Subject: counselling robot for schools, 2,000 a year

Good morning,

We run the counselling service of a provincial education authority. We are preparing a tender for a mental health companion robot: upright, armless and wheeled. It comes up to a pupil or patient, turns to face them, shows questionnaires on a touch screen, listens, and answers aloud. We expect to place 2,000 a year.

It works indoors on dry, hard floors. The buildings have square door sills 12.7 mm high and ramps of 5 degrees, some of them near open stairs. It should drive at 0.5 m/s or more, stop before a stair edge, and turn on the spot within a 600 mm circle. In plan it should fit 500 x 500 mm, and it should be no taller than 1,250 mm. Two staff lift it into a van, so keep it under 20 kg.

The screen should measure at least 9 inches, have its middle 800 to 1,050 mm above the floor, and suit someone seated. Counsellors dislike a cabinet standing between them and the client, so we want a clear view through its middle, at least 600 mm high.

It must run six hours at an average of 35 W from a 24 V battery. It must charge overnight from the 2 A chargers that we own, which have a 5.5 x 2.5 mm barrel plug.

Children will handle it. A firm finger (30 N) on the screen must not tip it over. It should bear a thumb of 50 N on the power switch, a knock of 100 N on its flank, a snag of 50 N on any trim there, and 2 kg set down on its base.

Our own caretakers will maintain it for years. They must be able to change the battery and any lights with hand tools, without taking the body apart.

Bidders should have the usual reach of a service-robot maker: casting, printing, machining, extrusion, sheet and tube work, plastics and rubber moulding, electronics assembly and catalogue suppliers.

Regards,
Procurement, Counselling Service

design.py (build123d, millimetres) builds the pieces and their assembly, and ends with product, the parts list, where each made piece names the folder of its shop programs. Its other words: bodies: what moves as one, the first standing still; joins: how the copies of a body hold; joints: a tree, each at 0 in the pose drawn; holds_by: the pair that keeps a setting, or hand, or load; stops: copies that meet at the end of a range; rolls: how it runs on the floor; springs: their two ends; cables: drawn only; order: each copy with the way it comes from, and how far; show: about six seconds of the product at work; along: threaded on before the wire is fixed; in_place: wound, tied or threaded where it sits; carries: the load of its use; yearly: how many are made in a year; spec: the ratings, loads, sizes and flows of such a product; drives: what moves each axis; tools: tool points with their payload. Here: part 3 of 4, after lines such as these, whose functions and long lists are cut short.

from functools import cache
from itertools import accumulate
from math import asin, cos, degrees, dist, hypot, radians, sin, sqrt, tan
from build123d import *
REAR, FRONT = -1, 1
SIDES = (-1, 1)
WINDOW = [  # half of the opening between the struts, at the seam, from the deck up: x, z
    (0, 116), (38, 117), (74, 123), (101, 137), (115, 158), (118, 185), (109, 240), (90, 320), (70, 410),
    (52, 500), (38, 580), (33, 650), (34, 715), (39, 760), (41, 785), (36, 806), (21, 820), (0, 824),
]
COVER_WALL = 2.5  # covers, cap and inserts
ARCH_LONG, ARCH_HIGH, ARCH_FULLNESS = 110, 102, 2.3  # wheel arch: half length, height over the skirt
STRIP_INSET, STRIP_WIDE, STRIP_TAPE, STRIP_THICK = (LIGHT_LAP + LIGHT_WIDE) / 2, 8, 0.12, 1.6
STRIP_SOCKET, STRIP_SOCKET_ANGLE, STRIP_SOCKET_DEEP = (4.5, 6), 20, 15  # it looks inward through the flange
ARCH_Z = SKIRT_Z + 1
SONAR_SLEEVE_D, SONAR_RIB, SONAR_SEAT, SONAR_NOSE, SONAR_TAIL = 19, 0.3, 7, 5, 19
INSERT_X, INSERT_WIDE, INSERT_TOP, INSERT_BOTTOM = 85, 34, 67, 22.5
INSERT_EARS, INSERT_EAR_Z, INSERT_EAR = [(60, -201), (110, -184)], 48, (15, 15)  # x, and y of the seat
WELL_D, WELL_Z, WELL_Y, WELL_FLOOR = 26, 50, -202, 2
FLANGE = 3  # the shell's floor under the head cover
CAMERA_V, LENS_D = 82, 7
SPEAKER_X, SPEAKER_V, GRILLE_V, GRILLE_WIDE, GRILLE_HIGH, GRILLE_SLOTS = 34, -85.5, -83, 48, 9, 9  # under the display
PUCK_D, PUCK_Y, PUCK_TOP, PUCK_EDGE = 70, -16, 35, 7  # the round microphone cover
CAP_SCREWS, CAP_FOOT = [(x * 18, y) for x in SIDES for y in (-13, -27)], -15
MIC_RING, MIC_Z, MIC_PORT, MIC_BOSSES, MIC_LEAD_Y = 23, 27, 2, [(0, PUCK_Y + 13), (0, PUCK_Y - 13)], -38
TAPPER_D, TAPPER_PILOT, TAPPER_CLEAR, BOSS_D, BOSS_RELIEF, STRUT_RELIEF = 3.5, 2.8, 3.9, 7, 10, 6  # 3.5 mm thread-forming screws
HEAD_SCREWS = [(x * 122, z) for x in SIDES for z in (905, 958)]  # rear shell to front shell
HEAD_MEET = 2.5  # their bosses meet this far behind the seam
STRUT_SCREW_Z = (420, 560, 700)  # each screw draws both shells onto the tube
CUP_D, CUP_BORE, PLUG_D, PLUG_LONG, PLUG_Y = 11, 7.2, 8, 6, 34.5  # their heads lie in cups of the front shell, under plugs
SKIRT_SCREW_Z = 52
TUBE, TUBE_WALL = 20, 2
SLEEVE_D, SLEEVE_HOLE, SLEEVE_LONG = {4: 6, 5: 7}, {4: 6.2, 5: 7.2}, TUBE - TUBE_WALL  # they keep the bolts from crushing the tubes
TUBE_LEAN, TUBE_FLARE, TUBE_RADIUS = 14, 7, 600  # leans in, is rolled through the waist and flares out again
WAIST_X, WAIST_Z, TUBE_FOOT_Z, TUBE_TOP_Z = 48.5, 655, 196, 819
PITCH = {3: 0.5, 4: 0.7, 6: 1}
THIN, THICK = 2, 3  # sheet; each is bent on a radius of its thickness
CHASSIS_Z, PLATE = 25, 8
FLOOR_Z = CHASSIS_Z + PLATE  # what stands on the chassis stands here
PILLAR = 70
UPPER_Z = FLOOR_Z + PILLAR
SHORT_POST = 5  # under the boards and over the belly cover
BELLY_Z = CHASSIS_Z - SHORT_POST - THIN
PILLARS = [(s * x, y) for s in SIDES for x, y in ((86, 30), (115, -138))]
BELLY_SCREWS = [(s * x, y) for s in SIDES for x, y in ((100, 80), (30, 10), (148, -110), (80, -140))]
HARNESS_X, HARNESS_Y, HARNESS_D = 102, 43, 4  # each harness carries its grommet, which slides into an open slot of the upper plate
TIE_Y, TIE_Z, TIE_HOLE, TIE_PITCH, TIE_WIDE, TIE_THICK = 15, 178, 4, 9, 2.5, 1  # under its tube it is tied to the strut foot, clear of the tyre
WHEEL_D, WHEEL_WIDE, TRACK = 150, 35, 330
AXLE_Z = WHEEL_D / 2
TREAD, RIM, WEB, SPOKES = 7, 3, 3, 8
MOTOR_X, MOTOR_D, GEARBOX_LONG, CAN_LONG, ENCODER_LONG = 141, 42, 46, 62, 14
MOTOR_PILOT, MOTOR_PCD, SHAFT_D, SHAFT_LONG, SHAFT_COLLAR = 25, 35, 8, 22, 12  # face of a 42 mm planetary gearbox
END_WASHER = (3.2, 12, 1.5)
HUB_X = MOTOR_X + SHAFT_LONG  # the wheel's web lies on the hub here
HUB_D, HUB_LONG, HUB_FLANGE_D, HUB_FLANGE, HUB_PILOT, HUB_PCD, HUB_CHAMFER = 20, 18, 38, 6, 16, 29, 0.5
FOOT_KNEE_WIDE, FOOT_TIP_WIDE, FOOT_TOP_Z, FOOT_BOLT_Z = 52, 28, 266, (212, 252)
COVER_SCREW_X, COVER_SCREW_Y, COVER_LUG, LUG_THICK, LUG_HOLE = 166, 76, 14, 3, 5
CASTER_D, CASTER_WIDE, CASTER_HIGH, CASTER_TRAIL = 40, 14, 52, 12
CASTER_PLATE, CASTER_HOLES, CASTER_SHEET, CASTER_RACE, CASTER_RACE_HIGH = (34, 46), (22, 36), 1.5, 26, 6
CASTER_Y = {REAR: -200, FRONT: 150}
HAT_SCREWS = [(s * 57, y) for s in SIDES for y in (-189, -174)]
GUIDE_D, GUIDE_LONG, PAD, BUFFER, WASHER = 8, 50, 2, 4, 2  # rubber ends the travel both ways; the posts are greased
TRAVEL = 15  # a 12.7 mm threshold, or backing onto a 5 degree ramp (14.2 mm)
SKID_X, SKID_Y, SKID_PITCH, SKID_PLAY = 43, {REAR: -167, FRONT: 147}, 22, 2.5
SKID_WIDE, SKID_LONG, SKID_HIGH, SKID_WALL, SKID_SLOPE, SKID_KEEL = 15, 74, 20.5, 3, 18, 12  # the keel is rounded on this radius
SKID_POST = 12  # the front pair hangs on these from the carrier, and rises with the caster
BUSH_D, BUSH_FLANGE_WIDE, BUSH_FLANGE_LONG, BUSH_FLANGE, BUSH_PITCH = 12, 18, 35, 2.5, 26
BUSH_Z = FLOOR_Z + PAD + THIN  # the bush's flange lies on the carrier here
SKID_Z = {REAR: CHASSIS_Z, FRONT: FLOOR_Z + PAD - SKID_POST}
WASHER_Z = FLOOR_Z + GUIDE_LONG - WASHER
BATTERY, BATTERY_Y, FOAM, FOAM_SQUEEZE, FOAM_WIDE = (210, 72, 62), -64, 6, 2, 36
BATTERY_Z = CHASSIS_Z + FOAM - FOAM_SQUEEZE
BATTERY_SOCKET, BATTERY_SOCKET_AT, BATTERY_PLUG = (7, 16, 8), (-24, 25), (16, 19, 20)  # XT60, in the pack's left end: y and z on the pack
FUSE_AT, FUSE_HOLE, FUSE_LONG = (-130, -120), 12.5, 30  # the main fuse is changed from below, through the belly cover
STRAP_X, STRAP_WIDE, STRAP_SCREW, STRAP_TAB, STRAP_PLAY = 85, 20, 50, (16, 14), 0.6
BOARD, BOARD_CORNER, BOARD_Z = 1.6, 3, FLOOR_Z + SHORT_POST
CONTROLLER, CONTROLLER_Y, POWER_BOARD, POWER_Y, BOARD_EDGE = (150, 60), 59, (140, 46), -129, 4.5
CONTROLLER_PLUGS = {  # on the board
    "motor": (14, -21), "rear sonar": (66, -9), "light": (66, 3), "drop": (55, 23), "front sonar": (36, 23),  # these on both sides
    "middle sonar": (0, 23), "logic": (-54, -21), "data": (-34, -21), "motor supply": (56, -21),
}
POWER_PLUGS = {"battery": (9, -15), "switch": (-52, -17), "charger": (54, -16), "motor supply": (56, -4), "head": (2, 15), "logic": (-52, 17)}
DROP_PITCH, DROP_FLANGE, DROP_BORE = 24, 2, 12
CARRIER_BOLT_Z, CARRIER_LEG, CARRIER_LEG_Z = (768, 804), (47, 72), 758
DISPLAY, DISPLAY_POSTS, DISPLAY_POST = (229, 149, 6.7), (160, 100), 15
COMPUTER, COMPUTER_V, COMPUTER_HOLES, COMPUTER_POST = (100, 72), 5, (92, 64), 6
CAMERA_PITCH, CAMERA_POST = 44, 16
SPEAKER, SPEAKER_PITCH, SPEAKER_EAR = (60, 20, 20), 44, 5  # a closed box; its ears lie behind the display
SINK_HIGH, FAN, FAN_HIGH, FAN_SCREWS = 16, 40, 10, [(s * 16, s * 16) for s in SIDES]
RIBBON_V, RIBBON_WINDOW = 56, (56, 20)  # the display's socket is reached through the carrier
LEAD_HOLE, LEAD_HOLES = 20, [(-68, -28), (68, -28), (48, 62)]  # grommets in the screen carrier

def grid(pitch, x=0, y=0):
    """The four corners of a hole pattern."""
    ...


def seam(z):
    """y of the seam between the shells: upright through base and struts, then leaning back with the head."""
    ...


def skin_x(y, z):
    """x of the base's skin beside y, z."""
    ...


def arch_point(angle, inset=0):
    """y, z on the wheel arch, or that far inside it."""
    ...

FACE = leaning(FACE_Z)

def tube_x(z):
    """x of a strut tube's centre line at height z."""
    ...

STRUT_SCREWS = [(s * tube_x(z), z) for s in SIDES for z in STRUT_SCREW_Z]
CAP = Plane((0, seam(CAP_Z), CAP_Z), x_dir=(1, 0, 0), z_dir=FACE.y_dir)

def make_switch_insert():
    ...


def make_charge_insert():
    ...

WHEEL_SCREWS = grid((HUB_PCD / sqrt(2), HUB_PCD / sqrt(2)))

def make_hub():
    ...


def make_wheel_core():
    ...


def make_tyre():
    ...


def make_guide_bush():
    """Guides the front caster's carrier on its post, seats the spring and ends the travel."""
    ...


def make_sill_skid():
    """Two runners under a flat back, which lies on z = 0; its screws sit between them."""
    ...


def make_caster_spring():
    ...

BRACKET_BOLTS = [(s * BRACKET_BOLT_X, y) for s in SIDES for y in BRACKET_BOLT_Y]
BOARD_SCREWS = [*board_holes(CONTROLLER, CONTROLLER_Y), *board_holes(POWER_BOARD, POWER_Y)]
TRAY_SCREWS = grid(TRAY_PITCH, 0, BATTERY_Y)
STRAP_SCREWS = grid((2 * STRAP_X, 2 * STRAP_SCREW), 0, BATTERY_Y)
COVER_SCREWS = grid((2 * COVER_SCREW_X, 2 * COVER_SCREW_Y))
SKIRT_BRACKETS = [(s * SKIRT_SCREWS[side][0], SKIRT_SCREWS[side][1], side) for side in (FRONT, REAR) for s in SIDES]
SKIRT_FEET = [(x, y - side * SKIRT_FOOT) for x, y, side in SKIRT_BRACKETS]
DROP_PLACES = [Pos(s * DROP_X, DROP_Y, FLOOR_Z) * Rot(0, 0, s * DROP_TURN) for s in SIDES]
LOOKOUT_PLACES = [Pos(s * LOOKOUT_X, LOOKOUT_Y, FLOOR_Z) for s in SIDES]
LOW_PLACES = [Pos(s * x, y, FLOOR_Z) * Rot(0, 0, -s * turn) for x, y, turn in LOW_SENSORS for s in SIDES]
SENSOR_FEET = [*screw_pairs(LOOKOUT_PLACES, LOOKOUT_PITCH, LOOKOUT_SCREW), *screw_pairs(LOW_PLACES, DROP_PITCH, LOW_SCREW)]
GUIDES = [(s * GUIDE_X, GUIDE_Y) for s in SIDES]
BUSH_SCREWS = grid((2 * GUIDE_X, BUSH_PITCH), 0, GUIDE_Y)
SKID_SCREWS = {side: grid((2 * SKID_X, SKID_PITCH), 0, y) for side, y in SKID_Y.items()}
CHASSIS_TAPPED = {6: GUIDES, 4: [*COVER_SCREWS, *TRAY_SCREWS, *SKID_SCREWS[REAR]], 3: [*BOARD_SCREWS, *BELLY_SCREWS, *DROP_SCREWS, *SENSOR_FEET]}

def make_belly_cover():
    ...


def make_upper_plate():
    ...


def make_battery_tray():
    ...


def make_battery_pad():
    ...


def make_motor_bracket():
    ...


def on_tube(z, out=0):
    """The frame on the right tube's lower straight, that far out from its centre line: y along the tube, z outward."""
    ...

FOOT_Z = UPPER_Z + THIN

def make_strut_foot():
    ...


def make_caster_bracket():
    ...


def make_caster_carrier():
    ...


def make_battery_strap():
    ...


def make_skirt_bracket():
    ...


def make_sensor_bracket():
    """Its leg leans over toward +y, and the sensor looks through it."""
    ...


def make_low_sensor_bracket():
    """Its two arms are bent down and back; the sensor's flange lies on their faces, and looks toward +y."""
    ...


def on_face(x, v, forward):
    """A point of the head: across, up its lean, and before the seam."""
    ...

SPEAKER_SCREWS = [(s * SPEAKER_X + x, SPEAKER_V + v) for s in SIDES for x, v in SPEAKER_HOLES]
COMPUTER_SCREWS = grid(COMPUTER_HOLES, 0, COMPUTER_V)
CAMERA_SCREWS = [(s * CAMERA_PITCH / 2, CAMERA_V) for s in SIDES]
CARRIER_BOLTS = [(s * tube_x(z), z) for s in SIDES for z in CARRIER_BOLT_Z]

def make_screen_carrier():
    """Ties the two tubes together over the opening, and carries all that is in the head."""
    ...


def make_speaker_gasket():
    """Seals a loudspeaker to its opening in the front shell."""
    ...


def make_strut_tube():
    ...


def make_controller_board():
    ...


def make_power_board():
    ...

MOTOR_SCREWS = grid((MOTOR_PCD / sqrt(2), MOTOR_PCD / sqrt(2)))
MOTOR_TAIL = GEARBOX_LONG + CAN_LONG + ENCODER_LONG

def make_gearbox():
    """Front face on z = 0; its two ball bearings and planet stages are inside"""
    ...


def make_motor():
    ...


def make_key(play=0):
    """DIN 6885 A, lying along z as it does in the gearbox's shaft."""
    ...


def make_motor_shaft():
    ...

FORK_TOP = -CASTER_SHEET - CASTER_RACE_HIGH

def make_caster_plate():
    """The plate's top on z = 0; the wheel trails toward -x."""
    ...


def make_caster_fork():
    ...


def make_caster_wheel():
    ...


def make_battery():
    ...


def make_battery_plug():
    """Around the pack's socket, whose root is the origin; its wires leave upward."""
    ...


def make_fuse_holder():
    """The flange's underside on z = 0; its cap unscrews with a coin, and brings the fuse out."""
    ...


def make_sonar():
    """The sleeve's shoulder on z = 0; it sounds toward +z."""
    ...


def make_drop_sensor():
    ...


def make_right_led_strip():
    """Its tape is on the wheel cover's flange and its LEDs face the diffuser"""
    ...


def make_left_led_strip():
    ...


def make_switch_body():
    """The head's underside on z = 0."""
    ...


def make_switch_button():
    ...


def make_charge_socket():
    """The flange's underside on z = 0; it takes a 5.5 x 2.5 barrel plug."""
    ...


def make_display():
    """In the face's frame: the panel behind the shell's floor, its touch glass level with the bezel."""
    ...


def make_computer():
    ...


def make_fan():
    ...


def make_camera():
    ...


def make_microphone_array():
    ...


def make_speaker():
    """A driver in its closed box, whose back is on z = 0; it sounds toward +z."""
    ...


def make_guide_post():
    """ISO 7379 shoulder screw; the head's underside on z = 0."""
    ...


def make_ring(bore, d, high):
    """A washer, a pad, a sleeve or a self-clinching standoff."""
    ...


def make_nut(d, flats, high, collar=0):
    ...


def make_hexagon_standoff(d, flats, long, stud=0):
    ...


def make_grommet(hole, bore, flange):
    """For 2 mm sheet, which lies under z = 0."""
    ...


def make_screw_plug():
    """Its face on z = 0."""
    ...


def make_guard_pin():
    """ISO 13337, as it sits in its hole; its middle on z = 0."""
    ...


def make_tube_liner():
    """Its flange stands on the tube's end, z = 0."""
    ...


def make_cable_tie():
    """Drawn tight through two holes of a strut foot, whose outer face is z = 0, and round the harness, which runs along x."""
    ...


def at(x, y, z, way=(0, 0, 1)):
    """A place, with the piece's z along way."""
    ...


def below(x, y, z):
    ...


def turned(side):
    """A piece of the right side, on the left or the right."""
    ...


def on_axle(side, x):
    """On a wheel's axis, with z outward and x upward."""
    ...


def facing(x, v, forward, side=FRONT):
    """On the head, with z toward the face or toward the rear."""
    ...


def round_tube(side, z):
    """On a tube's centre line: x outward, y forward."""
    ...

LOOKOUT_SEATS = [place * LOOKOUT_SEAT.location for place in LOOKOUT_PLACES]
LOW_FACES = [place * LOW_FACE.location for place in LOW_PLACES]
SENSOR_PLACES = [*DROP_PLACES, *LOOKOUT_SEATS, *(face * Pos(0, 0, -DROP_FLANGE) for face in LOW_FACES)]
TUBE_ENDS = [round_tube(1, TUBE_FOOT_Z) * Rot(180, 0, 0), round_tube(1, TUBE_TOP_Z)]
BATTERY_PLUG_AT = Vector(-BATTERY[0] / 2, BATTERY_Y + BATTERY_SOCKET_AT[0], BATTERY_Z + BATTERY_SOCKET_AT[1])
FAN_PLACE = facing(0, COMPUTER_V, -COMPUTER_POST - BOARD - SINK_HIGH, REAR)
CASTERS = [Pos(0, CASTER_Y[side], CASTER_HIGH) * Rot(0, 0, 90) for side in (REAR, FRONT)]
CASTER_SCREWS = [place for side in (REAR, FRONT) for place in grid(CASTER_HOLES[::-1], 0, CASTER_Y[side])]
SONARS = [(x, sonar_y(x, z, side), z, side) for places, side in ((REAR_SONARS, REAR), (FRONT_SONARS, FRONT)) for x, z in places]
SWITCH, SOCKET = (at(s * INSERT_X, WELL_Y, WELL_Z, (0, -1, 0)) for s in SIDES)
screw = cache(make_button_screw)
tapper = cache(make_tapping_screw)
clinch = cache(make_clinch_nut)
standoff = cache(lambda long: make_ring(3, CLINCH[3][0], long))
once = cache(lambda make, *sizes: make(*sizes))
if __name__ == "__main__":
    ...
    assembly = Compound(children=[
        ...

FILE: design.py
        Location() * make_left_led_strip(),  # Left LED strip-1
        Location() * make_right_led_strip(),  # Right LED strip-1
        Location() * make_switch_insert(),  # Switch insert-1
        Location() * make_charge_insert(),  # Charge insert-1
        SWITCH * make_switch_body(),  # Power switch-1
        SWITCH * make_switch_button(),  # Power button-1
        SWITCH * Pos(0, 0, -WELL_FLOOR - 3) * make_nut(16, 18, 3),  # Switch nut-1
        SOCKET * make_charge_socket(),  # Charge socket-1
        SOCKET * Pos(0, 0, -WELL_FLOOR - 4.3) * make_nut(12, 14, 4.3),  # Socket nut-1
        *[at(x, y, z, (0, side, 0)) * once(make_sonar) for x, y, z, side in SONARS],  # Ultrasonic head
        *[at(s * x, y + COVER_WALL, INSERT_EAR_Z, (0, 1, 0)) * tapper(2.9, 9.5) for s in SIDES for x, y in INSERT_EARS],  # Insert screw
        *[turned(s) * once(make_motor_bracket) for s in SIDES],  # Motor bracket
        *[on_axle(s, MOTOR_X) * once(make_gearbox) for s in SIDES],  # Gearbox
        *[on_axle(s, MOTOR_X) * once(make_motor) for s in SIDES],  # Motor
        *[on_axle(s, MOTOR_X) * once(make_motor_shaft) for s in SIDES],  # Motor shaft
        *[on_axle(s, MOTOR_X + THICK) * Pos(x, y) * screw(4, 10) for s in SIDES for x, y in MOTOR_SCREWS],  # Motor screw
        *[on_axle(s, HUB_X) * once(make_hub) for s in SIDES],  # Hub
        *[on_axle(s, MOTOR_X) * once(make_key) for s in SIDES],  # Shaft key
        *[on_axle(s, HUB_X + WEB) * once(make_ring, *END_WASHER) for s in SIDES],  # End washer
        *[on_axle(s, HUB_X + WEB + END_WASHER[2]) * screw(3, 12) for s in SIDES],  # End screw
        *[on_axle(s, HUB_X) * once(make_wheel_core) for s in SIDES],  # Wheel core
        *[on_axle(s, HUB_X) * once(make_tyre) for s in SIDES],  # Tyre
        *[on_axle(s, HUB_X + WEB) * Pos(x, y) * screw(4, 10) for s in SIDES for x, y in WHEEL_SCREWS],  # Wheel screw
        *[at(x, y, FLOOR_Z + THICK) * clinch(5) for x, y in BRACKET_BOLTS],  # Bracket nut
        *[below(x, y, CHASSIS_Z) * screw(5, 16) for x, y in BRACKET_BOLTS],  # Bracket screw
        Location() * make_caster_bracket(),  # Caster bracket-1
        Location() * make_caster_carrier(),  # Caster carrier-1
        *[place * once(make_caster_plate) for place in CASTERS],  # Caster plate
        *[place * once(make_caster_fork) for place in CASTERS],  # Caster fork
        *[place * once(make_caster_wheel) for place in CASTERS],  # Caster wheel
        *[at(x, y, CASTER_HIGH + THIN) * clinch(4) for x, y in CASTER_SCREWS],  # Caster nut
        *[below(x, y, CASTER_HIGH - CASTER_SHEET) * screw(4, 6) for x, y in CASTER_SCREWS],  # Caster screw
        *[at(x, y, FLOOR_Z + THIN) * clinch(4) for x, y in (*HAT_SCREWS, *SKIRT_FEET)],  # Floor nut
        *[below(x, y, CHASSIS_Z) * screw(4, 16) for x, y in (*HAT_SCREWS, *SKIRT_FEET)],  # Floor screw
        *[at(x, y, FLOOR_Z) * once(make_ring, 8.4, 18, PAD) for x, y in GUIDES],  # Stop pad
        *[at(x, y, BUSH_Z) * once(make_guide_bush) for x, y in GUIDES],  # Guide bush
        *[below(x, y, BUSH_Z - THIN) * clinch(3) for x, y in BUSH_SCREWS],  # Bush nut
        *[at(x, y, BUSH_Z + BUSH_FLANGE) * screw(3, 6) for x, y in BUSH_SCREWS],  # Bush screw
        *[at(x, y, BUSH_Z + BUSH_FLANGE) * once(make_caster_spring) for x, y in GUIDES],  # Caster spring
        *[at(x, y, WASHER_Z - BUFFER) * once(make_ring, GUIDE_D - 0.2, BUSH_D, BUFFER) for x, y in GUIDES],  # Buffer
        *[at(x, y, WASHER_Z) * once(make_ring, 8.4, 24, WASHER) for x, y in GUIDES],  # Spring washer
        *[at(x, y, WASHER_Z + WASHER) * once(make_guide_post) for x, y in GUIDES],  # Guide post
        *[Pos(s * SKID_X, SKID_Y[side], SKID_Z[side]) * once(make_sill_skid) for side in (REAR, FRONT) for s in SIDES],  # Sill skid
        *[at(x, y, BUSH_Z) * clinch(4) for x, y in SKID_SCREWS[FRONT]],  # Skid nut
        *[below(x, y, BUSH_Z - THIN) * once(make_hexagon_standoff, 4, 7, SKID_POST, 8) for x, y in SKID_SCREWS[FRONT]],  # Skid post
        *[below(x, y, SKID_Z[side] - SKID_WALL) * screw(4, 10) for side in (REAR, FRONT) for x, y in SKID_SCREWS[side]],  # Skid screw
        Pos(0, BATTERY_Y, CHASSIS_Z - THIN) * make_battery_tray(),  # Battery tray-1
        *[Pos(s * STRAP_X, BATTERY_Y, CHASSIS_Z) * once(make_battery_pad) for s in SIDES],  # Battery pad
        Pos(0, BATTERY_Y, BATTERY_Z) * make_battery(),  # Battery-1
        Pos(BATTERY_PLUG_AT) * make_battery_plug(),  # Battery plug-1
        below(*FUSE_AT, CHASSIS_Z) * make_fuse_holder(),  # Fuse holder-1
        Pos(*FUSE_AT, FLOOR_Z) * make_nut(12, 14, 4.3),  # Fuse nut-1
        *[Pos(s * STRAP_X, BATTERY_Y) * turned(s) * once(make_battery_strap) for s in SIDES],  # Battery strap
        *[at(x, y, CHASSIS_Z + THIN) * clinch(4) for x, y in STRAP_SCREWS],  # Strap nut
        *[below(x, y, CHASSIS_Z - THIN) * screw(4, 6) for x, y in STRAP_SCREWS],  # Strap screw
        *[below(x, y, CHASSIS_Z - THIN) * screw(4, 8) for x, y in TRAY_SCREWS],  # Tray screw
        *[at(x, y, FLOOR_Z) * once(make_hexagon_standoff, 3, 5.5, SHORT_POST, 6) for x, y in BOARD_SCREWS],  # Board standoff
        Pos(0, CONTROLLER_Y, BOARD_Z) * make_controller_board(),  # Controller board-1
        Pos(0, POWER_Y, BOARD_Z) * make_power_board(),  # Power board-1
        *[at(x, y, BOARD_Z + BOARD) * screw(3, 5) for x, y in BOARD_SCREWS],  # Board screw
        *[place * once(make_drop_sensor) for place in SENSOR_PLACES],  # Drop sensor
        *[place * once(make_sensor_bracket) for place in LOOKOUT_PLACES],  # Sensor bracket
        *[place * once(make_low_sensor_bracket) for place in LOW_PLACES],  # Low sensor bracket

        *[at(x, y, FLOOR_Z + THIN) * screw(3, 8) for x, y in SENSOR_FEET],  # Sensor bracket screw
        *[place * Pos(s * DROP_PITCH / 2, 0, THIN) * clinch(3) for place in (*(seat * Rot(180, 0, 0) for seat in LOOKOUT_SEATS), *LOW_FACES) for s in SIDES],  # Sensor nut
        *[place * Pos(s * DROP_PITCH / 2, 0, DROP_FLANGE) * screw(3, 8) for place in (*DROP_PLACES, *LOOKOUT_SEATS) for s in SIDES],  # Sensor screw
        *[face * below(s * DROP_PITCH / 2, 0, -DROP_FLANGE) * screw(3, 6) for face in LOW_FACES for s in SIDES],  # Low sensor screw
        *[below(x, y, CHASSIS_Z - LUG_THICK) * screw(4, 8) for x, y in COVER_SCREWS],  # Cover screw
        *[at(x, y, FLOOR_Z) * once(make_hexagon_standoff, 4, 7, PILLAR) for x, y in PILLARS],  # Pillar
        *[below(x, y, CHASSIS_Z) * screw(4, 16) for x, y in PILLARS],  # Pillar foot screw
        *[at(x, y, FOOT_Z) * screw(4, 10) for x, y in PILLARS],  # Pillar screw
        Pos(0, 0, UPPER_Z) * make_upper_plate(),  # Upper plate-1
        *[at(s * HARNESS_X, HARNESS_Y, FOOT_Z) * once(make_grommet, 12, 8, 16) for s in SIDES],  # Plate grommet
        *[turned(s) * once(make_strut_foot) for s in SIDES],  # Strut foot
        *[below(x, y, UPPER_Z - THICK) * clinch(5) for x, y in BRACKET_BOLTS],  # Foot nut
        *[at(x, y, FOOT_Z + THICK) * screw(5, 12) for x, y in BRACKET_BOLTS],  # Foot screw
        *[turned(s) * once(make_strut_tube) for s in SIDES],  # Strut tube
        *[turned(s) * on_tube(z, -TUBE / 2 - THICK).location * Rot(180, 0, 0) * clinch(5) for s in SIDES for z in FOOT_BOLT_Z],  # Tube nut
        *[turned(s) * on_tube(z, TUBE_WALL - TUBE / 2).location * once(make_ring, 5.3, SLEEVE_D[5], SLEEVE_LONG) for s in SIDES for z in FOOT_BOLT_Z],  # Foot sleeve
        *[turned(s) * at(tube_x(z), -TUBE / 2, z, (0, 1, 0)) * once(make_ring, 4.3, SLEEVE_D[4], SLEEVE_LONG) for s in SIDES for z in CARRIER_BOLT_Z],  # Carrier sleeve
        *[turned(s) * on_tube(z, TUBE / 2).location * screw(5, 25) for s in SIDES for z in FOOT_BOLT_Z],  # Tube bolt
        *[turned(s) * Pos(tube_x(z), 0, z) * Rot(90, 0, 0) * once(make_guard_pin) for s in SIDES for z in STRUT_SCREW_Z],  # Guard pin
        *[turned(s) * end * once(make_tube_liner) for s in SIDES for end in TUBE_ENDS],  # Tube liner
        *[turned(s) * on_tube(TIE_Z, -TUBE / 2).location * Pos(s * TIE_Y, 0) * once(make_cable_tie) for s in SIDES],  # Cable tie
        Location() * make_screen_carrier(),  # Screen carrier-1
        *[at(x, -TUBE / 2 - THIN, z, (0, -1, 0)) * screw(4, 30) for x, z in CARRIER_BOLTS],  # Carrier bolt
        *[at(x, TUBE / 2, z, (0, 1, 0)) * once(make_nut, 4, 7, 3.2, 1.8) for x, z in CARRIER_BOLTS],  # Carrier nut
        *[facing(x, v, THIN) * once(make_grommet, LEAD_HOLE, 15, 25) for x, v in LEAD_HOLES],  # Carrier grommet
        FACE.location * make_display(),  # Display-1
        *[facing(x, v, THIN + DISPLAY_POST, REAR) * once(make_hexagon_standoff, 3, 5.5, DISPLAY_POST, 6) for x, v in grid(DISPLAY_POSTS)],  # Display post
        *[facing(x, v, 0, REAR) * screw(3, 6) for x, v in grid(DISPLAY_POSTS)],  # Display screw
        facing(0, COMPUTER_V, -COMPUTER_POST, REAR) * make_computer(),  # Computer-1
        *[facing(x, v, THIN, REAR) * standoff(THIN + COMPUTER_POST) for x, v in COMPUTER_SCREWS],  # Computer standoff
        *[facing(x, v, -COMPUTER_POST - BOARD, REAR) * screw(3, 6) for x, v in COMPUTER_SCREWS],  # Computer screw
        FAN_PLACE * make_fan(),  # Fan-1
        *[FAN_PLACE * Pos(x, y, FAN_HIGH) * screw(3, 16) for x, y in FAN_SCREWS],  # Fan screw
        facing(0, CAMERA_V, CAMERA_POST) * make_camera(),  # Camera-1
        *[facing(x, v, 0) * standoff(CAMERA_POST) for x, v in CAMERA_SCREWS],  # Camera standoff
        *[facing(x, v, CAMERA_POST + BOARD) * screw(3, 6) for x, v in CAMERA_SCREWS],  # Camera screw
        *[facing(s * SPEAKER_X, SPEAKER_V, THIN) * once(make_speaker) for s in SIDES],  # Loudspeaker
        *[facing(x, v, 0, REAR) * clinch(3) for x, v in SPEAKER_SCREWS],  # Loudspeaker nut
        *[facing(x, v, 2 * THIN) * screw(3, 6) for x, v in SPEAKER_SCREWS],  # Loudspeaker screw
        *[facing(s * SPEAKER_X, SPEAKER_V, THIN + SPEAKER[2]) * once(make_speaker_gasket) for s in SIDES],  # Speaker gasket
        *[CAP.location * below(x, y, CAP_FOOT - THIN) * clinch(3) for x, y in CAP_SCREWS],  # Cap nut
        *[CAP.location * at(x, y, CAP_FOOT + COVER_WALL) * screw(3, 8) for x, y in CAP_SCREWS],  # Cap screw
        CAP.location * Pos(0, PUCK_Y, MIC_Z) * make_microphone_array(),  # Microphone array-1
        *[CAP.location * at(x, y, MIC_Z + BOARD) * tapper(2.9, 9.5) for x, y in MIC_BOSSES],  # Microphone screw
        *[Pos(x, y) * turned(side) * once(make_skirt_bracket) for x, y, side in SKIRT_BRACKETS],  # Skirt bracket
        *[at(x, y - side * THIN, SKIRT_SCREW_Z, (0, -side, 0)) * tapper(TAPPER_D, 13) for x, y, side in SKIRT_BRACKETS],  # Skirt screw
        *[at(x, TUBE / 2 + COVER_WALL, z, (0, 1, 0)) * tapper(TAPPER_D, 38) for x, z in STRUT_SCREWS],  # Strut screw
        *[at(x, PLUG_Y, z, (0, -1, 0)) * once(make_screw_plug) for x, z in STRUT_SCREWS],  # Screw plug
        *[at(x, seam(z) - HEAD_MEET - FLANGE, z, (0, -1, 0)) * tapper(TAPPER_D, 22) for x, z in HEAD_SCREWS],  # Head screw
        Pos(0, 0, BELLY_Z) * make_belly_cover(),  # Belly cover-1
        *[below(x, y, CHASSIS_Z) * once(make_hexagon_standoff, 3, 5.5, SHORT_POST, 6) for x, y in BELLY_SCREWS],  # Belly standoff
        *[below(x, y, BELLY_Z) * screw(3, 5) for x, y in BELLY_SCREWS],  # Belly screw
    ])


# ---------------------------------------------------------------- the product
def copies(name, first, last=None):
    """Copies 1 to first, or first to last."""
    return [f"{name}-{k}" for k in (range(first, last + 1) if last else range(1, first + 1))]


def made(folder, material, finish):
    return {"folder": folder, "material": material, "finish": finish}


def unit(name, finish, material, grams, **more):
    return {"bought": name, "finish": finish, "material": material, "grams": grams, **more}


def thread(d, pitch, start, end, male=False):
    return {"male": male, "d": d, "pitch": pitch, "from": list(start), "to": list(end)}


def put(names, way=None, travel=30):
    names = [names] if isinstance(names, str) else names
    return {"put": names, "from": [round(c, 4) for c in way], "travel": travel} if way else {"put": names}


def lead(d, finish, *corners):
    """A cable along straight runs, bent at each corner on up to five diameters."""
    points = [Vector(corner) for corner in corners]
    ways = [(b - a).normalized() for a, b in zip(points, points[1:])]
    turns = [0, *(tan(radians(a.get_angle(b)) / 2) for a, b in zip(ways, ways[1:])), 0]
    room = [(b - a).length / (s + t + 0.05) for a, b, s, t in zip(points, points[1:], turns, turns[1:])]
    stations = [(points[0], ways[0])]
    for k in range(1, len(points) - 1):
        back = min(5 * d, room[k - 1], room[k]) * turns[k]
        stations += [(points[k] - ways[k - 1] * back, ways[k - 1]), (points[k] + ways[k] * back, ways[k])] if back > 2 else [(points[k], (ways[k - 1] + ways[k]).normalized())]
    stations.append((points[-1], ways[-1]))
    return {"d": d, "finish": finish, "through": [["body", [round(c, 1) for c in point], [round(c, 3) for c in way]] for point, way in stations]}


def down_to(plug, z, side=1):
    """The last two corners of a lead that comes down from z onto a plug of the controller."""
    x, y = CONTROLLER_PLUGS[plug]
    return (side * x, CONTROLLER_Y + y, z), (side * x, CONTROLLER_Y + y, BOARD_Z + BOARD)


def up_from(plug, z):
    """The first two corners of a lead that rises to z from a plug of the power board."""
    x, y = POWER_PLUGS[plug]
    return (x, POWER_Y + y, BOARD_Z + BOARD), (x, POWER_Y + y, z)


def from_sonar(k, run):
    """The first two corners of a lead that leaves an ultrasonic head's socket."""
    x, y, z, side = SONARS[k]
    return (x, y - side * SONAR_TAIL, z), (x, y - side * (SONAR_TAIL + run), z)


def up_the_strut(side):
    """Through the upper plate, round the foot and under its tie, up the inside of the tube past its sleeves and pins, and through the carrier to the computer."""
    foot, free, wall = (HARNESS_D - TUBE) / 2 + 0.1, 4.5, 5.6
    stations = [
        (TIE_Z, foot, 2 * TIE_Y), (TIE_Z, foot, -free), (TUBE_FOOT_Z + 2, -free, -free), *((z, -free, -wall) for z in FOOT_BOLT_Z),
        *((z, wall, -free) for z in (380, STRUT_SCREW_Z[0], *range(510, 731, 44), CARRIER_BOLT_Z[-1])), (TUBE_TOP_Z, free, -free),
    ]
    return [
        (side * HARNESS_X, HARNESS_Y, UPPER_Z + 17), (side * 144, HARNESS_Y + 5, 152),
        *((round_tube(side, z) * Pos(out, y)).position for z, out, y in stations),
        *(on_face(side * x, v, forward) for x, v, forward in ((70, -80, 12), (69, -27, 12), (69, -27, -36), (44, COMPUTER_V, -36), (44, COMPUTER_V, -COMPUTER_POST - BOARD - 7))),
    ]


def light_lead(side):
    """From a light strip's socket to the controller. Its loop lets it be plugged with the wheel cover held outside the shells."""
    y, z = arch_point(STRIP_SOCKET_ANGLE, STRIP_INSET)
    x = skin_x(y, z) - STRIP_SOCKET_DEEP
    return lead(2.5, "black rubber", *((side * a, b, c) for a, b, c in ((x, y, z), (x - 14, y, z), (140, 88, 86), (134, 124, 86), (106, 112, 86), (110, 66, 76))), *down_to("light", 76, side))


def panel_lead(plug, side, finish, tabs):
    """From the power board to the switch or the socket. Its loop lets it be plugged with the rear shell 170 mm back."""
    loop = ((10, -140, 93), (10, -184, 93), (70, -184, 93), (INSERT_X, -153, 90), (INSERT_X, -153, WELL_Z), (INSERT_X, WELL_Y + tabs, WELL_Z))
    return lead(4, finish, *up_from(plug, 93), *((side * x, y, z) for x, y, z in loop))


def over_the_battery(x):
    """Under the upper plate, from the rear bay to the front one, between the motors' tails."""
    return (x, BATTERY_Y - BATTERY[1] / 2 - 10, UPPER_Z - 5), (x, 32, UPPER_Z - 5)


def floor_leads(side):
    """The four branches from one side's floor sensors to their plug."""
    def branch(k, apart, run, *corners):
        place = SENSOR_PLACES[2 * k + (side > 0)]
        start, end = [(place * Pos(0, 0, high)).position for high in (14, 14 + run)], down_to("drop", corners[-1][2], side)
        return lead(2, "black rubber", *start, *((side * x, y, z) for x, y, z in corners), *(Vector(corner) + X * side * apart for corner in end))

    return [
        branch(0, 1, 12, (134, -64, 48), (130, 58, 48), (100, 76, 70)), branch(1, -1, 12, (56, 106, 62)),
        branch(2, 3, 6, (124, 86, 62)), branch(3, -3, 6, (82, -157, 42), (75, -138, 44), (76, -114, 70), (60, -112, 91), (7, -122, 91), *over_the_battery(7), (44, 44, 84)),
    ]


def from_pack(pole):
    """The first two corners of a wire from the battery's plug."""
    root = BATTERY_PLUG_AT + Vector(-0.5 - BATTERY_PLUG[0] / 2 - 3 * pole, 0, 4.5 + BATTERY_PLUG[2] / 2)
    return root, root + Z * (18 + 2 * pole)


def from_fuse(tab, rise):
    """The first two corners of a wire from a tab of the fuse holder."""
    root = Vector(FUSE_AT[0], FUSE_AT[1] + 3 * tab, CHASSIS_Z + FUSE_LONG)
    return root, root + Z * rise


def to_board(pole, z):
    """The last two corners of a wire to the power board's battery plug."""
    return [Vector(corner) - X * 2.5 * pole for corner in reversed(up_from("battery", z))]


def to_computer(x, edge, behind):
    """The last two corners of a lead to the computer's upper or lower socket."""
    return on_face(x, COMPUTER_V + edge * 31, -behind), on_face(x, COMPUTER_V + edge * 31, -COMPUTER_POST - BOARD - 6)


X, Y, Z = Vector(1, 0, 0), Vector(0, 1, 0), Vector(0, 0, 1)
BACK, LEAN = FACE.z_dir, FACE.y_dir
HANDS = {"left": -1, "right": 1}
GEAR_MOTOR = "planetary gear motor 42 mm, 24 V 25 W, 3000 rpm, gearbox 36:1, with Hall encoder"
CASTER = "low swivel caster 40 mm, 25 kg, 12 mm offset, double ball race, plate 46 x 34"
PUSH_BUTTON = "latching push button switch 16 mm, 36 V 3 A, unlit"
WHITE, BLACK, BLUE, ZINC = "#f2f2f2 plastic", "black plastic", "#0a5ce0 plastic", "zinc steel"


def drive_steps(k, side):
    out = X * side
    return [
        put(f"Motor bracket-{k}"),
        put(copies("Bracket nut", 4 * k - 3, 4 * k), Z, 10), put(copies("Foot nut", 4 * k - 3, 4 * k), -Z, 10),
        put([f"Gearbox-{k}", f"Motor-{k}", f"Motor shaft-{k}"], -out, 60), put(copies("Motor screw", 4 * k - 3, 4 * k), out),
        put(f"Shaft key-{k}", Z, 10), *(put(f"{name}-{k}", out) for name in ("Hub", "End washer", "End screw")),
        {"group": f"wheel {k}", "steps": [put(f"Wheel core-{k}"), {"put": [f"Tyre-{k}"], "in_place": "poured"}]},
        put(f"@wheel {k}", out, 40), put(copies("Wheel screw", 4 * k - 3, 4 * k), out),
    ]


def caster_steps(k):
    return [put(copies("Caster nut", 4 * k - 3, 4 * k), Z, 10), put([f"Caster {part}-{k}" for part in ("plate", "fork", "wheel")], -Z, 60), put(copies("Caster screw", 4 * k - 3, 4 * k), -Z, 60)]


def strut_steps(k, side):
    out = Vector(side * cos(radians(TUBE_LEAN)), 0, sin(radians(TUBE_LEAN)))
    pair = lambda name: copies(name, 2 * k - 1, 2 * k)
    liners = [put(liner, Plane(turned(side) * end).z_dir) for liner, end in zip(pair("Tube liner"), TUBE_ENDS)]
    return [
        put(f"Strut foot-{k}"), put(pair("Tube nut"), -out, 10),
        {"group": f"tube {k}", "steps": [put(f"Strut tube-{k}"), put(copies("Guard pin", 3 * k - 2, 3 * k), Y), *liners]}, put(f"@tube {k}", out),
        put(pair("Foot sleeve"), out), put(pair("Tube bolt"), out, 40), put(pair("Carrier sleeve"), -Y * side),
    ]


def sensor_steps(k, bracket, screws, low):
    """The k-th slanted sensor goes on its bracket, from the front if that is a low one, and both go on the chassis."""
    way, pair = Plane(SENSOR_PLACES[1 + k]).z_dir * (-1 if low else 1), lambda name: copies(name, 2 * k - 1, 2 * k)
    return [
        {"group": f"sensor {k}", "steps": [put(bracket), put(pair("Sensor nut"), -way, 6), put(f"Drop sensor-{2 + k}", way), put(screws, way)]},
        put(f"@sensor {k}", Z, 40), put(pair("Sensor bracket screw"), Z),
    ]


def arch_steps(k, side, hand):
    """A wheel cover with its light is hooked under the shells' edge, and its bottom is swung in."""
    crown = [round(side * skin_x(0, ARCH_Z + ARCH_HIGH), 1), 0, ARCH_Z + ARCH_HIGH - 2]
    return [
        {"group": f"arch {k}", "steps": [put(f"{hand} wheel cover-1"), put(f"{hand} LED strip-1", X * side), put(f"{hand} light arch-1", X * side)]},
        {"put": [f"@arch {k}"], "turn": {"at": crown, "axis": [0, -side, 0], "angle": 4}, "path": [[side, 0, -10], [side * 80, 0, 0]]},
    ]


def skirt_steps(first, side):
    return [
        {"group": f"bracket {k}", "steps": [put(f"Skirt bracket-{k}"), put(f"Floor nut-{4 + k}", Z, 10)]} for k in (first, first + 1)
    ] + [put(f"@bracket {k}", -Y * side, 200) for k in (first, first + 1)] + [put(copies("Skirt screw", first, first + 1), -Y * side)]


product = {
    "name": "Mental health companion robot",
    "yearly": 2000,
    "pieces": {
        "Rear shell": made("rear_shell", "ABS", WHITE),
        "Front shell": made("front_shell", "ABS", WHITE),
        "Head cover": made("head_cover", "ABS", WHITE),
        "Cap": made("cap", "ABS", WHITE),
        "Microphone cover": made("microphone_cover", "PC", WHITE),
        "Bezel": made("bezel", "acrylic", BLACK),
        "Left wheel cover": made("left_wheel_cover", "ABS", BLACK),
        "Right wheel cover": made("right_wheel_cover", "ABS", BLACK),
        "Left light arch": made("left_light_arch", "PC", BLUE),
        "Right light arch": made("right_light_arch", "PC", BLUE),
        "Switch insert": made("switch_insert", "ABS", BLACK),
        "Charge insert": made("charge_insert", "ABS", BLACK),
        "Belly cover": made("belly_cover", "ABS", BLACK),
        "Chassis": {**made("chassis", "mild steel S235", ZINC), "threads": [thread(d, PITCH[d], (x, y, 0), (x, y, PLATE)) for d, places in CHASSIS_TAPPED.items() for x, y in places]},
        "Upper plate": made("upper_plate", "mild steel S235", ZINC),
        "Motor bracket": made("motor_bracket", "mild steel S235", ZINC),
        "Hub": {**made("hub", "aluminium 6061-T6", "aluminium"), "threads": [thread(4, 0.7, (x, y, 0), (x, y, -HUB_FLANGE)) for x, y in WHEEL_SCREWS]},
        "Wheel core": made("wheel_core", "PA6-GF30", BLACK),
        "Tyre": made("tyre", "TPU", "black rubber"),
        "Caster bracket": made("caster_bracket", "mild steel S235", ZINC),
        "Caster carrier": made("caster_carrier", "mild steel S235", ZINC),
        "Guide bush": made("guide_bush", "acetal (POM)", "white plastic"),
        "Sill skid": made("sill_skid", "acetal (POM)", BLACK),
        "Caster spring": made("caster_spring", "spring steel", "steel"),
        "Battery tray": made("battery_tray", "mild steel S235", ZINC),
        "Battery pad": made("battery_pad", "foam", "black rubber"),
        "Battery strap": made("battery_strap", "mild steel S235", ZINC),
        "Skirt bracket": made("skirt_bracket", "mild steel S235", ZINC),
        "Sensor bracket": made("sensor_bracket", "mild steel S235", ZINC),
        "Low sensor bracket": made("low_sensor_bracket", "mild steel S235", ZINC),
        "Speaker gasket": made("speaker_gasket", "foam", "black rubber"),
        "Strut foot": made("strut_foot", "mild steel S235", ZINC),
        "Strut tube": made("strut_tube", "aluminium 6063-T6", "aluminium"),
        "Screen carrier": made("screen_carrier", "aluminium 5052-H32", "aluminium"),
        "Controller board": made("controller_board", "FR4", "green plastic"),
        "Power board": made("power_board", "FR4", "green plastic"),
        "Gearbox": unit(GEAR_MOTOR, "steel", "steel", 350, threads=[thread(4, 0.7, (x, y, 0), (x, y, -8)) for x, y in MOTOR_SCREWS]),
        "Motor": unit(GEAR_MOTOR, ZINC, "steel", 350),
        "Motor shaft": unit(GEAR_MOTOR, "steel", "steel", 25, threads=[thread(3, 0.5, (0, 0, SHAFT_LONG), (0, 0, SHAFT_LONG - 10))]),
        "Shaft key": unit("parallel key DIN 6885 A 2 x 2 x 14", "steel", "steel", 0.4),
        "End washer": unit("shaft end washer 12 x 3.2 x 1.5", ZINC, "steel", 1.2),
        "Caster plate": unit(CASTER, ZINC, "steel", 28),
        "Caster fork": unit(CASTER, ZINC, "steel", 45),
        "Caster wheel": unit(CASTER, "dark grey plastic", "TPU", 20),
        "Battery": unit("lithium-ion battery pack 24 V 10 Ah, with protection board, thermistor and XT60 socket", "#2850a0 plastic", "PVC", 2000),
        "Battery plug": unit("XT60 angled plug, 30 A", "yellow plastic", "PA6", 7),
        "Fuse holder": unit("panel fuse holder M12 x 1, 32 V, with its 10 A fuse 5 x 20", BLACK, "PA6", 6, threads=[thread(12, 1, (0, 0, 0), (0, 0, -15), male=True)]),
        "Power switch": unit(PUSH_BUTTON, BLACK, "aluminium", 10, threads=[thread(16, 1, (0, 0, 0), (0, 0, -15), male=True)]),
        "Power button": unit(PUSH_BUTTON, BLACK, "aluminium", 1),
        "Switch nut": unit("panel nut M16 x 1", "nickel", "brass", 2, threads=[thread(16, 1, (0, 0, 0), (0, 0, 3))]),
        "Charge socket": unit("DC panel socket 5.5 x 2.5, M12 x 1, 30 V 5 A", BLACK, "PA6", 4, threads=[thread(12, 1, (0, 0, 0), (0, 0, -14), male=True)]),
        **{name: unit("panel nut M12 x 1", "nickel", "brass", 2, threads=[thread(12, 1, (0, 0, 0), (0, 0, 4.3))]) for name in ("Socket nut", "Fuse nut")},
        "Ultrasonic head": unit("ultrasonic range sensor 16 mm, 40 kHz, 5 V, I2C, in its rubber sleeve", BLACK, "rubber", 9),
        "Drop sensor": unit("infrared time-of-flight floor-drop sensor 5 V 20 mA, 10 to 300 mm, 100 Hz, open collector", BLACK, "ABS", 5),
        **{f"{hand.title()} LED strip": unit(f"self-adhesive zigzag (S-type, side-bending) LED strip 8 mm, 24 V 2 W, constant current, blue, socket at its {hand} end", BLUE, "PET", 6) for hand in HANDS},
        "Display": unit("10.1 inch touch display 1280 x 800, 12 V 5 W", BLACK, "glass", 480, threads=[thread(3, 0.5, (x, v, -THIN - DISPLAY_POST), (x, v, -THIN - DISPLAY_POST - 7)) for x, v in grid(DISPLAY_POSTS)]),
        "Computer": unit("ARM single-board computer 12 V 10 W, with heat sink, wireless and stereo amplifier", "green plastic", "FR4", 120, threads=[thread(3, 0.5, (x, y, BOARD + SINK_HIGH), (x, y, BOARD + SINK_HIGH - 8)) for x, y in FAN_SCREWS]),
        "Fan": unit("fan 40 x 40 x 10, 12 V 0.6 W, 18 dB(A)", BLACK, "PBT-GF30", 14),
        "Camera": unit("USB camera module 5 V 1 W", BLACK, "FR4", 5),
        "Microphone array": unit("USB microphone array, 8 + 1 capsules, 5 V 1 W", "green plastic", "FR4", 16),
        "Loudspeaker": unit("loudspeaker in a closed box 60 x 20 x 20, 4 ohm 3 W", BLACK, "ABS", 24),
        "Buffer": unit("rubber buffer ring 12 x 7.8 x 4", "black rubber", "rubber", 0.3),
        "Spring washer": unit("large washer 24 x 8.4 x 2", ZINC, "steel", 6.2),
        "Screw plug": unit("silicone hole plug 8 x 6, white", WHITE, "silicone", 0.35),
        "Cable tie": unit("cable tie 2.5 x 100", BLACK, "PA6", 0.3, flexible=True),
        "Guard pin": unit("slotted spring pin ISO 13337 6 x 20, light duty", "steel", "spring steel", 1.8),
        "Tube liner": unit("open nylon end bush for square tube 20 x 20 x 2", BLACK, "PA6", 0.6),
        "Skid post": unit("hexagon standoff M4 x 12 + 8, male-female, 7 across flats, steel", ZINC, "steel", 3.8, threads=[thread(4, 0.7, (0, 0, 0), (0, 0, -8), male=True), thread(4, 0.7, (0, 0, SKID_POST), (0, 0, SKID_POST - 10))]),
        "Stop pad": unit("rubber washer 18 x 8.4 x 2", "black rubber", "rubber", 0.5),
        "Guide post": unit("shoulder screw ISO 7379 8 x 50, M6", "blackened steel", "steel", 27, threads=[thread(6, 1, (0, 0, -GUIDE_LONG), (0, 0, -GUIDE_LONG - 11), male=True)]),
        "Pillar": unit("hexagon standoff M4 x 70, female-female, 7 across flats, brass", "brass", "brass", 23, threads=[thread(4, 0.7, (0, 0, 0), (0, 0, 10)), thread(4, 0.7, (0, 0, PILLAR), (0, 0, PILLAR - 10))]),
        "Display post": unit("hexagon standoff M3 x 15 + 6, male-female, 5.5 across flats, brass", "brass", "brass", 3, threads=[thread(3, 0.5, (0, 0, 0), (0, 0, -6), male=True), thread(3, 0.5, (0, 0, DISPLAY_POST), (0, 0, DISPLAY_POST - 7.5))]),
        "Foot sleeve": unit("spacer sleeve 7 x 5.3 x 18", ZINC, "steel", 2.3),
        "Carrier sleeve": unit("spacer sleeve 6 x 4.3 x 18", ZINC, "steel", 1.9),
        **{name: unit("hexagon standoff M3 x 5 + 6, male-female, 5.5 across flats, brass", "brass", "brass", 1.2, threads=[
            thread(3, 0.5, (0, 0, 0), (0, 0, -6), male=True), thread(3, 0.5, (0, 0, SHORT_POST), (0, 0, 1))]) for name in ("Board standoff", "Belly standoff")},
        "Plate grommet": unit("rubber grommet for a 12 mm hole, 12 x 8, 2 mm panel", "black rubber", "rubber", 0.95),
        "Carrier grommet": unit("rubber grommet for a 20 mm hole, 20 x 15, 2 mm panel", "black rubber", "rubber", 1.99),
        **{name: {"bought": standard} for standard, names in {
            "ISO7380 M3x5": ("Board screw", "Belly screw"),
            "ISO7380 M3x6": ("Bush screw", "Low sensor screw", "Display screw", "Computer screw", "Camera screw", "Loudspeaker screw"),
            "ISO7380 M3x8": ("Sensor screw", "Sensor bracket screw", "Cap screw"),
            "ISO7380 M3x12": ("End screw",),
            "ISO7380 M3x16": ("Fan screw",),
            "ISO7380 M4x6": ("Caster screw", "Strap screw"),
            "ISO7380 M4x8": ("Tray screw", "Cover screw"),
            "ISO7380 M4x10": ("Motor screw", "Wheel screw", "Pillar screw", "Skid screw"),
            "ISO7380 M4x16": ("Floor screw", "Pillar foot screw"),
            "ISO7380 M4x30": ("Carrier bolt",),
            "ISO7380 M5x12": ("Foot screw",),
            "ISO7380 M5x16": ("Bracket screw",),
            "ISO7380 M5x25": ("Tube bolt",),
            "TAPPING 2.9x9.5": ("Insert screw", "Microphone screw"),
            "TAPPING 3.5x13": ("Skirt screw",),
            "TAPPING 3.5x22": ("Head screw",),
            "TAPPING 3.5x38": ("Strut screw",),
            "ISO10511 M4": ("Carrier nut",),
            "CLINCH M3": ("Bush nut", "Sensor nut", "Loudspeaker nut", "Cap nut"),
            "CLINCH M4": ("Caster nut", "Skid nut", "Floor nut", "Strap nut"),
            "CLINCH M5": ("Bracket nut", "Foot nut", "Tube nut"),
            "STANDOFF M3x8": ("Computer standoff",),
            "STANDOFF M3x16": ("Camera standoff",),
        }.items() for name in names},
    },
    "bodies": {
        "body": ["Chassis-1"],
        **{f"{hand} wheel": [*(f"{name}-{k}" for name in ("Motor shaft", "Shaft key", "Hub", "End washer", "End screw", "Wheel core", "Tyre")), *copies("Wheel screw", 4 * k - 3, 4 * k)] for k, hand in enumerate(HANDS, 1)},
        "rear fork": ["Caster fork-1"],
        "rear roller": ["Caster wheel-1"],
        "caster carrier": [
            "Caster carrier-1", "Caster plate-2", *copies("Caster nut", 5, 8), *copies("Caster screw", 5, 8), *copies("Guide bush", 2), *copies("Bush nut", 4), *copies("Bush screw", 4),
            *copies("Sill skid", 3, 4), *copies("Skid nut", 4), *copies("Skid post", 4), *copies("Skid screw", 5, 8),
        ],
        "front fork": ["Caster fork-2"],
        "front roller": ["Caster wheel-2"],
        "button": ["Power button-1"],
    },
    "joins": [
        *([copy, into, "press"] for names, into in (
            *((copies("Sensor nut", 2 * k - 1, 2 * k), bracket) for k, bracket in enumerate([*copies("Sensor bracket", 2), *copies("Low sensor bracket", 4)], 1)),
            *(([*copies("Bracket nut", 4 * k - 3, 4 * k), *copies("Foot nut", 4 * k - 3, 4 * k)], f"Motor bracket-{k}") for k in (1, 2)),
            ([*copies("Caster nut", 4), *copies("Floor nut", 4)], "Caster bracket-1"),
            ([*copies("Caster nut", 5, 8), *copies("Bush nut", 4), *copies("Skid nut", 4)], "Caster carrier-1"),
            *((copies("Strap nut", 2 * k - 1, 2 * k), f"Battery strap-{k}") for k in (1, 2)),
            *(([f"Floor nut-{4 + k}"], f"Skirt bracket-{k}") for k in (1, 2, 3, 4)),
            *((copies("Tube nut", 2 * k - 1, 2 * k), f"Strut foot-{k}") for k in (1, 2)),
            ([*copies("Computer standoff", 4), *copies("Camera standoff", 2), *copies("Loudspeaker nut", 4), *copies("Cap nut", 4)], "Screen carrier-1"),
            (copies("Ultrasonic head", 2), "Rear shell-1"),
            ([*copies("Ultrasonic head", 3, 5), *copies("Screw plug", 6)], "Front shell-1"),
        ) for copy in names),
        *([f"Buffer-{k}", f"Guide post-{k}", "press"] for k in (1, 2)),
        ["Battery plug-1", "Battery-1", "press"],
        *([copy, f"Strut tube-{k}", "press"] for k in (1, 2) for copy in (*copies("Guard pin", 3 * k - 2, 3 * k), *copies("Tube liner", 2 * k - 1, 2 * k))),
        *([f"Cable tie-{k}", f"Strut foot-{k}", "tie"] for k in (1, 2)),
        *([f"Tyre-{k}", f"Wheel core-{k}", "overmould"] for k in (1, 2)),
        *([f"{hand} {other}-1", f"{hand} wheel cover-1", "glue"] for hand in ("Left", "Right") for other in ("LED strip", "light arch")),
        *([f"Speaker gasket-{k}", f"Loudspeaker-{k}", "glue"] for k in (1, 2)),
        *([pad, "Battery tray-1", "glue"] for pad in copies("Battery pad", 2)),
        ["Bezel-1", "Front shell-1", "glue"],
        ["Head cover-1", "Rear shell-1", "snap"],
        ["Microphone cover-1", "Cap-1", "snap"],
    ],
    "joints": [
        *({"name": f"{hand} wheel", "type": "hinge", "on": "body", "moves": f"{hand} wheel", "at": [s * TRACK / 2, 0, AXLE_Z], "axis": [-1, 0, 0]} for hand, s in HANDS.items()),
        {"name": "suspension", "type": "slide", "on": "body", "moves": "caster carrier", "at": [0, CASTER_Y[FRONT], BUSH_Z], "axis": [0, 0, 1], "range": [0, TRAVEL]},
        *(joint for end, side, on in (("rear", REAR, "body"), ("front", FRONT, "caster carrier")) for joint in (
            {"name": f"{end} swivel", "type": "hinge", "on": on, "moves": f"{end} fork", "at": [0, CASTER_Y[side], CASTER_HIGH + FORK_TOP], "axis": [0, 0, 1]},
            {"name": f"{end} roll", "type": "hinge", "on": f"{end} fork", "moves": f"{end} roller", "at": [0, CASTER_Y[side] - CASTER_TRAIL, CASTER_D / 2], "axis": [-1, 0, 0]},
        )),
        {"name": "power button", "type": "slide", "on": "body", "moves": "button", "at": [-INSERT_X, WELL_Y, WELL_Z], "axis": [0, 1, 0], "range": [0, 2.5], "holds_by": ["Power switch-1", "Power button-1"]},
    ],
    "stops": [
        {"joint": "suspension", "at": 0, "between": ["Caster carrier-1", "Stop pad-1"]},
        {"joint": "suspension", "at": TRAVEL, "between": ["Guide bush-1", "Buffer-1"]},
    ],
    "springs": [{"copy": f"Caster spring-{k}", "from": ["caster carrier", [x, y, BUSH_Z + BUSH_FLANGE]], "to": ["body", [x, y, WASHER_Z]]} for k, (x, y) in enumerate(GUIDES, 1)],
    "rolls": {"along": [0, 1, 0], "wheels": [["left wheel", "Tyre-1"], ["right wheel", "Tyre-2"], ["rear roll", "Caster wheel-1"], ["front roll", "Caster wheel-2"]]},
    # 25 W at 3000 rpm through 36:1 at 70 % gives 2 N m, and 3 N m at the bridges' 2.1 A limit; a 5 degree ramp asks 1.25. 76 rpm is 0.6 m/s.
    # The controller starts at 1 m/s2 and stops at 2 m/s2 at most, which the front caster's preload bears, down a ramp too. It drives at 0.5 m/s at most, backs at 0.2 m/s at most, and takes thresholds forward.
    "drives": [{"joint": f"{hand} wheel", "by": [f"Gearbox-{k}", f"Motor shaft-{k}"], "rated": 1.5, "peak": 3, "speed": 456, "brake": False} for k, hand in enumerate(HANDS, 1)],
    "tools": [{"on": "Rear shell-1", "at": [0, -50, WINDOW[0][1] - 1], "payload_kg": 2}],
    "carries": [{"on": ["Rear shell-1"], "newtons": 20}],

    # Rails; a plated hole of the power board ties their ground to the chassis:
    #   battery   24 V, 10 A   the pack (21 to 29.4 V), through the 10 A fuse in the chassis; 2.5 mm2 wires; charged at 2 A from the barrel socket through a 3 A fuse and a diode
    #   switched  24 V, 2 A    through a 2 A fuse and the power switch: both converters, light strips and both relays' coils, so the switch stops the drives
    #   motor     24 V, 6 A    through the drive relay, which the controller holds in, and clamped by a 33 V diode; motor supply lead, 2 x 1 mm2
    #   12 V      2 A          converter on the power board: computer, fan, display and amplifier; head power lead, right strut
    #   5 V       1 A          converter on the controller, fed by the logic lead: sensors, encoders and the 3.3 V regulator
    # Loads and inputs:
    #   each motor and its encoder       a DRV8871 bridge limited to 2.1 A, and a timer of the controller; six-core motor lead
    #   braking without power            the brake relay drops with the drive relay, and its resting contacts short each motor through 13 ohm
    #   five ultrasonic heads            a 5 V channel each of the controller's I2C switch; a four-core lead each
    #   eight drop sensors               one input each; one lead a side, with four three-core branches
    #   two light strips                 one low-side transistor; a two-core lead each, plugged at both ends
    #   computer                         the controller's serial port; data lead, left strut
    #   display, camera, microphones, loudspeakers, fan   sockets of the computer; a lead each
    # No plug fits another rail's socket: battery XT30, motor supply VH 2, charger XH 2, head XH 3, switch XH 4, logic XH 5, motors XH 6, lights PH 2, sonars PH 4, drop sensors PH 6, data GH 4.
    "cables": [
        # The loops in these two wires let the pack be plugged in outside the robot.
        lead(3, "red rubber", *from_pack(1), (-116, -117, 86), (-58, -118, 86), (-58, -140, 86), (-100, -129, 86), *reversed(from_fuse(-1, 31))),
        lead(3, "black rubber", *from_pack(-1), (-110, -110, 84), (-100, -112, 84), (40, -116, 86), (40, -156, 86), *to_board(-1, 86)),
        lead(3, "red rubber", *from_fuse(1, 13), (-90, -124, 68), *to_board(1, 68)),
        panel_lead("switch", -1, "black rubber", 33),
        panel_lead("charger", 1, "red rubber", 18.5),
        lead(4, "red rubber", *up_from("motor supply", 66), (114, -110, 66), (114, -45, 45), (114, 42, 45), *down_to("motor supply", 72)),
        lead(4, "grey rubber", *up_from("logic", 76), (-30, -128, UPPER_Z - 5), (-12, -128, UPPER_Z - 5), *over_the_battery(-12), *down_to("logic", UPPER_Z - 5)),
        lead(HARNESS_D, "red rubber", *up_from("head", 72), (110, -108, 72), (110, -45, 49), (HARNESS_X, HARNESS_Y, 49), *up_the_strut(1)),
        lead(HARNESS_D, "grey rubber", *reversed(down_to("data", 78)), (-70, 46, 78), (-HARNESS_X, HARNESS_Y, 78), *up_the_strut(-1)),
        *(cable for s in SIDES for cable in (
            lead(4, "black rubber", (s * (MOTOR_X - MOTOR_TAIL - 4.5), 0, AXLE_Z), (s * 2, 0, AXLE_Z), (s * 2, 21, AXLE_Z), *down_to("motor", AXLE_Z, s)),
            lead(3, "black rubber", *from_sonar(s > 0, 22), (s * 100, -172, 78), (s * 100, -132, 78), (s * 3, -132, 78), *over_the_battery(s * 3), (s * 30, 54, 96), *down_to("rear sonar", 96, s)),
            lead(3, "black rubber", *from_sonar(3 + s, 20), (s * 66, 58, 88), (s * 36, 58, 88), *down_to("front sonar", 84, s)),
            *floor_leads(s), light_lead(s),
            *(lead(1.2, finish, *(on_face(s * (x + apart), v, forward) for x, v, forward in ((SPEAKER_X, SPEAKER_V + SPEAKER[1] / 2, 10), (SPEAKER_X, -58, 10), (63, -31, 10), (63, -31, -26 - apart))), *to_computer(s * (20 - apart), -1, 26 + apart))
              for apart, finish in ((0, "black rubber"), (2, "red rubber"))),
        )),
        lead(3, "black rubber", *from_sonar(3, 16), (16, 90, 92), (14, 48, 92), (-14, 48, 92), *down_to("middle sonar", 80)),
        lead(1.5, "white rubber", on_face(-8, RIBBON_V, THIN + DISPLAY_POST - 6), on_face(-8, RIBBON_V, -24), *to_computer(-8, 1, 24)),
        lead(1.5, "black rubber", on_face(2, CAMERA_V, CAMERA_POST - 3), on_face(2, CAMERA_V, 7), on_face(*LEAD_HOLES[2], 7), on_face(*LEAD_HOLES[2], -24), *to_computer(26, 1, 24)),
        lead(1.5, "black rubber", on_face(8, COMPUTER_V - FAN / 2, -28), *to_computer(8, -1, 28)),
        lead(3, "black rubber", CAP.from_local_coords((0, MIC_LEAD_Y, MIC_Z - 4)), CAP.from_local_coords((0, MIC_LEAD_Y, -40)), *to_computer(18, 1, -MIC_LEAD_Y)),
    ],
    "order": [
        put("Chassis-1"),
        put(copies("Board standoff", 8), Z, 15), put(copies("Belly standoff", 8), -Z, 15),
        put("Fuse holder-1", -Z, 40), put("Fuse nut-1", Z, 40),
        *(step for k, s in enumerate(SIDES, 1) for step in ({"group": f"drive {k}", "steps": drive_steps(k, s)}, put(f"@drive {k}", Z, 160))),
        put(copies("Bracket screw", 8), -Z),
        {"group": "rear caster", "steps": [put("Caster bracket-1"), put(copies("Floor nut", 4), Z, 10), *caster_steps(1)]},
        put("@rear caster", Z, 70), put(copies("Floor screw", 4), -Z), put(copies("Sill skid", 2), -Z), put(copies("Skid screw", 4), -Z),
        {"group": "front caster", "steps": [
            put("Caster carrier-1"), put(copies("Bush nut", 4), -Z, 10), put(copies("Skid nut", 4), Z, 10), *caster_steps(2),
            put(copies("Skid post", 4), -Z), put(copies("Sill skid", 3, 4), -Z), put(copies("Skid screw", 5, 8), -Z), put(copies("Guide bush", 2), Z), put(copies("Bush screw", 4), Z),
        ]},
        put(copies("Stop pad", 2), Z), put("@front caster", Z, 70),
        put(copies("Caster spring", 2), Z, 50),
        *({"group": f"post {k}", "steps": [put(f"Guide post-{k}"), put(f"Spring washer-{k}", -Z, 70), put(f"Buffer-{k}", -Z, 70)]} for k in (1, 2)),
        put("@post 1", Z, 70), put("@post 2", Z, 70),
        put(["Controller board-1", "Power board-1"], Z, 80), put(copies("Board screw", 8), Z),
        put(copies("Drop sensor", 2), Z), put(copies("Sensor screw", 4), Z),
        *(step for k in (1, 2) for step in sensor_steps(k, f"Sensor bracket-{k}", copies("Sensor screw", 2 * k + 3, 2 * k + 4), False)),
        *(step for k in (1, 2, 3, 4) for step in sensor_steps(2 + k, f"Low sensor bracket-{k}", copies("Low sensor screw", 2 * k - 1, 2 * k), True)),
        put(copies("Pillar", 4), Z, 80), put(copies("Pillar foot screw", 4), -Z),
        put("Upper plate-1", Z, 60), put(copies("Pillar screw", 4), Z),
        *(step for k, s in enumerate(SIDES, 1) for step in ({"group": f"strut {k}", "steps": strut_steps(k, s)}, put(f"@strut {k}", Z, 60))),
        put(copies("Foot screw", 8), Z),
        # Each harness is drawn through its finished strut on the bench, with bare crimped contacts, and gets its upper plug housing afterwards.
        put(copies("Plate grommet", 2), Y), {"put": copies("Cable tie", 2), "in_place": "tied"},
        {"group": "display", "steps": [put("Display-1"), put(copies("Display post", 4), BACK)]},
        {"group": "head", "steps": [
            put("Screen carrier-1"),
            put([*copies("Camera standoff", 2), *copies("Loudspeaker nut", 4)], BACK, 20), put(copies("Computer standoff", 4), -BACK, 20), put(copies("Cap nut", 4), -LEAN, 8),
            put(copies("Carrier grommet", 3), BACK, 10),
            put([*copies("Loudspeaker", 2), "Camera-1"], -BACK), put([*copies("Loudspeaker screw", 4), *copies("Camera screw", 2)], -BACK), put(copies("Speaker gasket", 2), -BACK),
            put("Computer-1", BACK), put(copies("Computer screw", 4), BACK), put("Fan-1", BACK), put(copies("Fan screw", 2), BACK),
            put("@display", -BACK), put(copies("Display screw", 4), BACK),
        ]},
        put("@head", -Y, 120), put(copies("Carrier bolt", 4), -Y, 40), put(copies("Carrier nut", 4), Y),
        {"group": "front", "steps": [put("Front shell-1"), put(copies("Ultrasonic head", 3, 5), -Y, 40), *skirt_steps(1, FRONT)]},
        put("@front", Y, 260), put(copies("Floor screw", 5, 6), -Z),
        {"group": "switch", "steps": [put("Switch insert-1"), put(["Power switch-1", "Power button-1"], -Y, 50), put("Switch nut-1", Y, 40)]},
        {"group": "socket", "steps": [put("Charge insert-1"), put("Charge socket-1", -Y, 40), put("Socket nut-1", Y)]},
        {"group": "rear", "steps": [
            put("Rear shell-1"), put(copies("Ultrasonic head", 2), Y, 40), put("@switch", Y, 60), put("@socket", Y, 60), put(copies("Insert screw", 4), Y), *skirt_steps(3, REAR),
        ]},
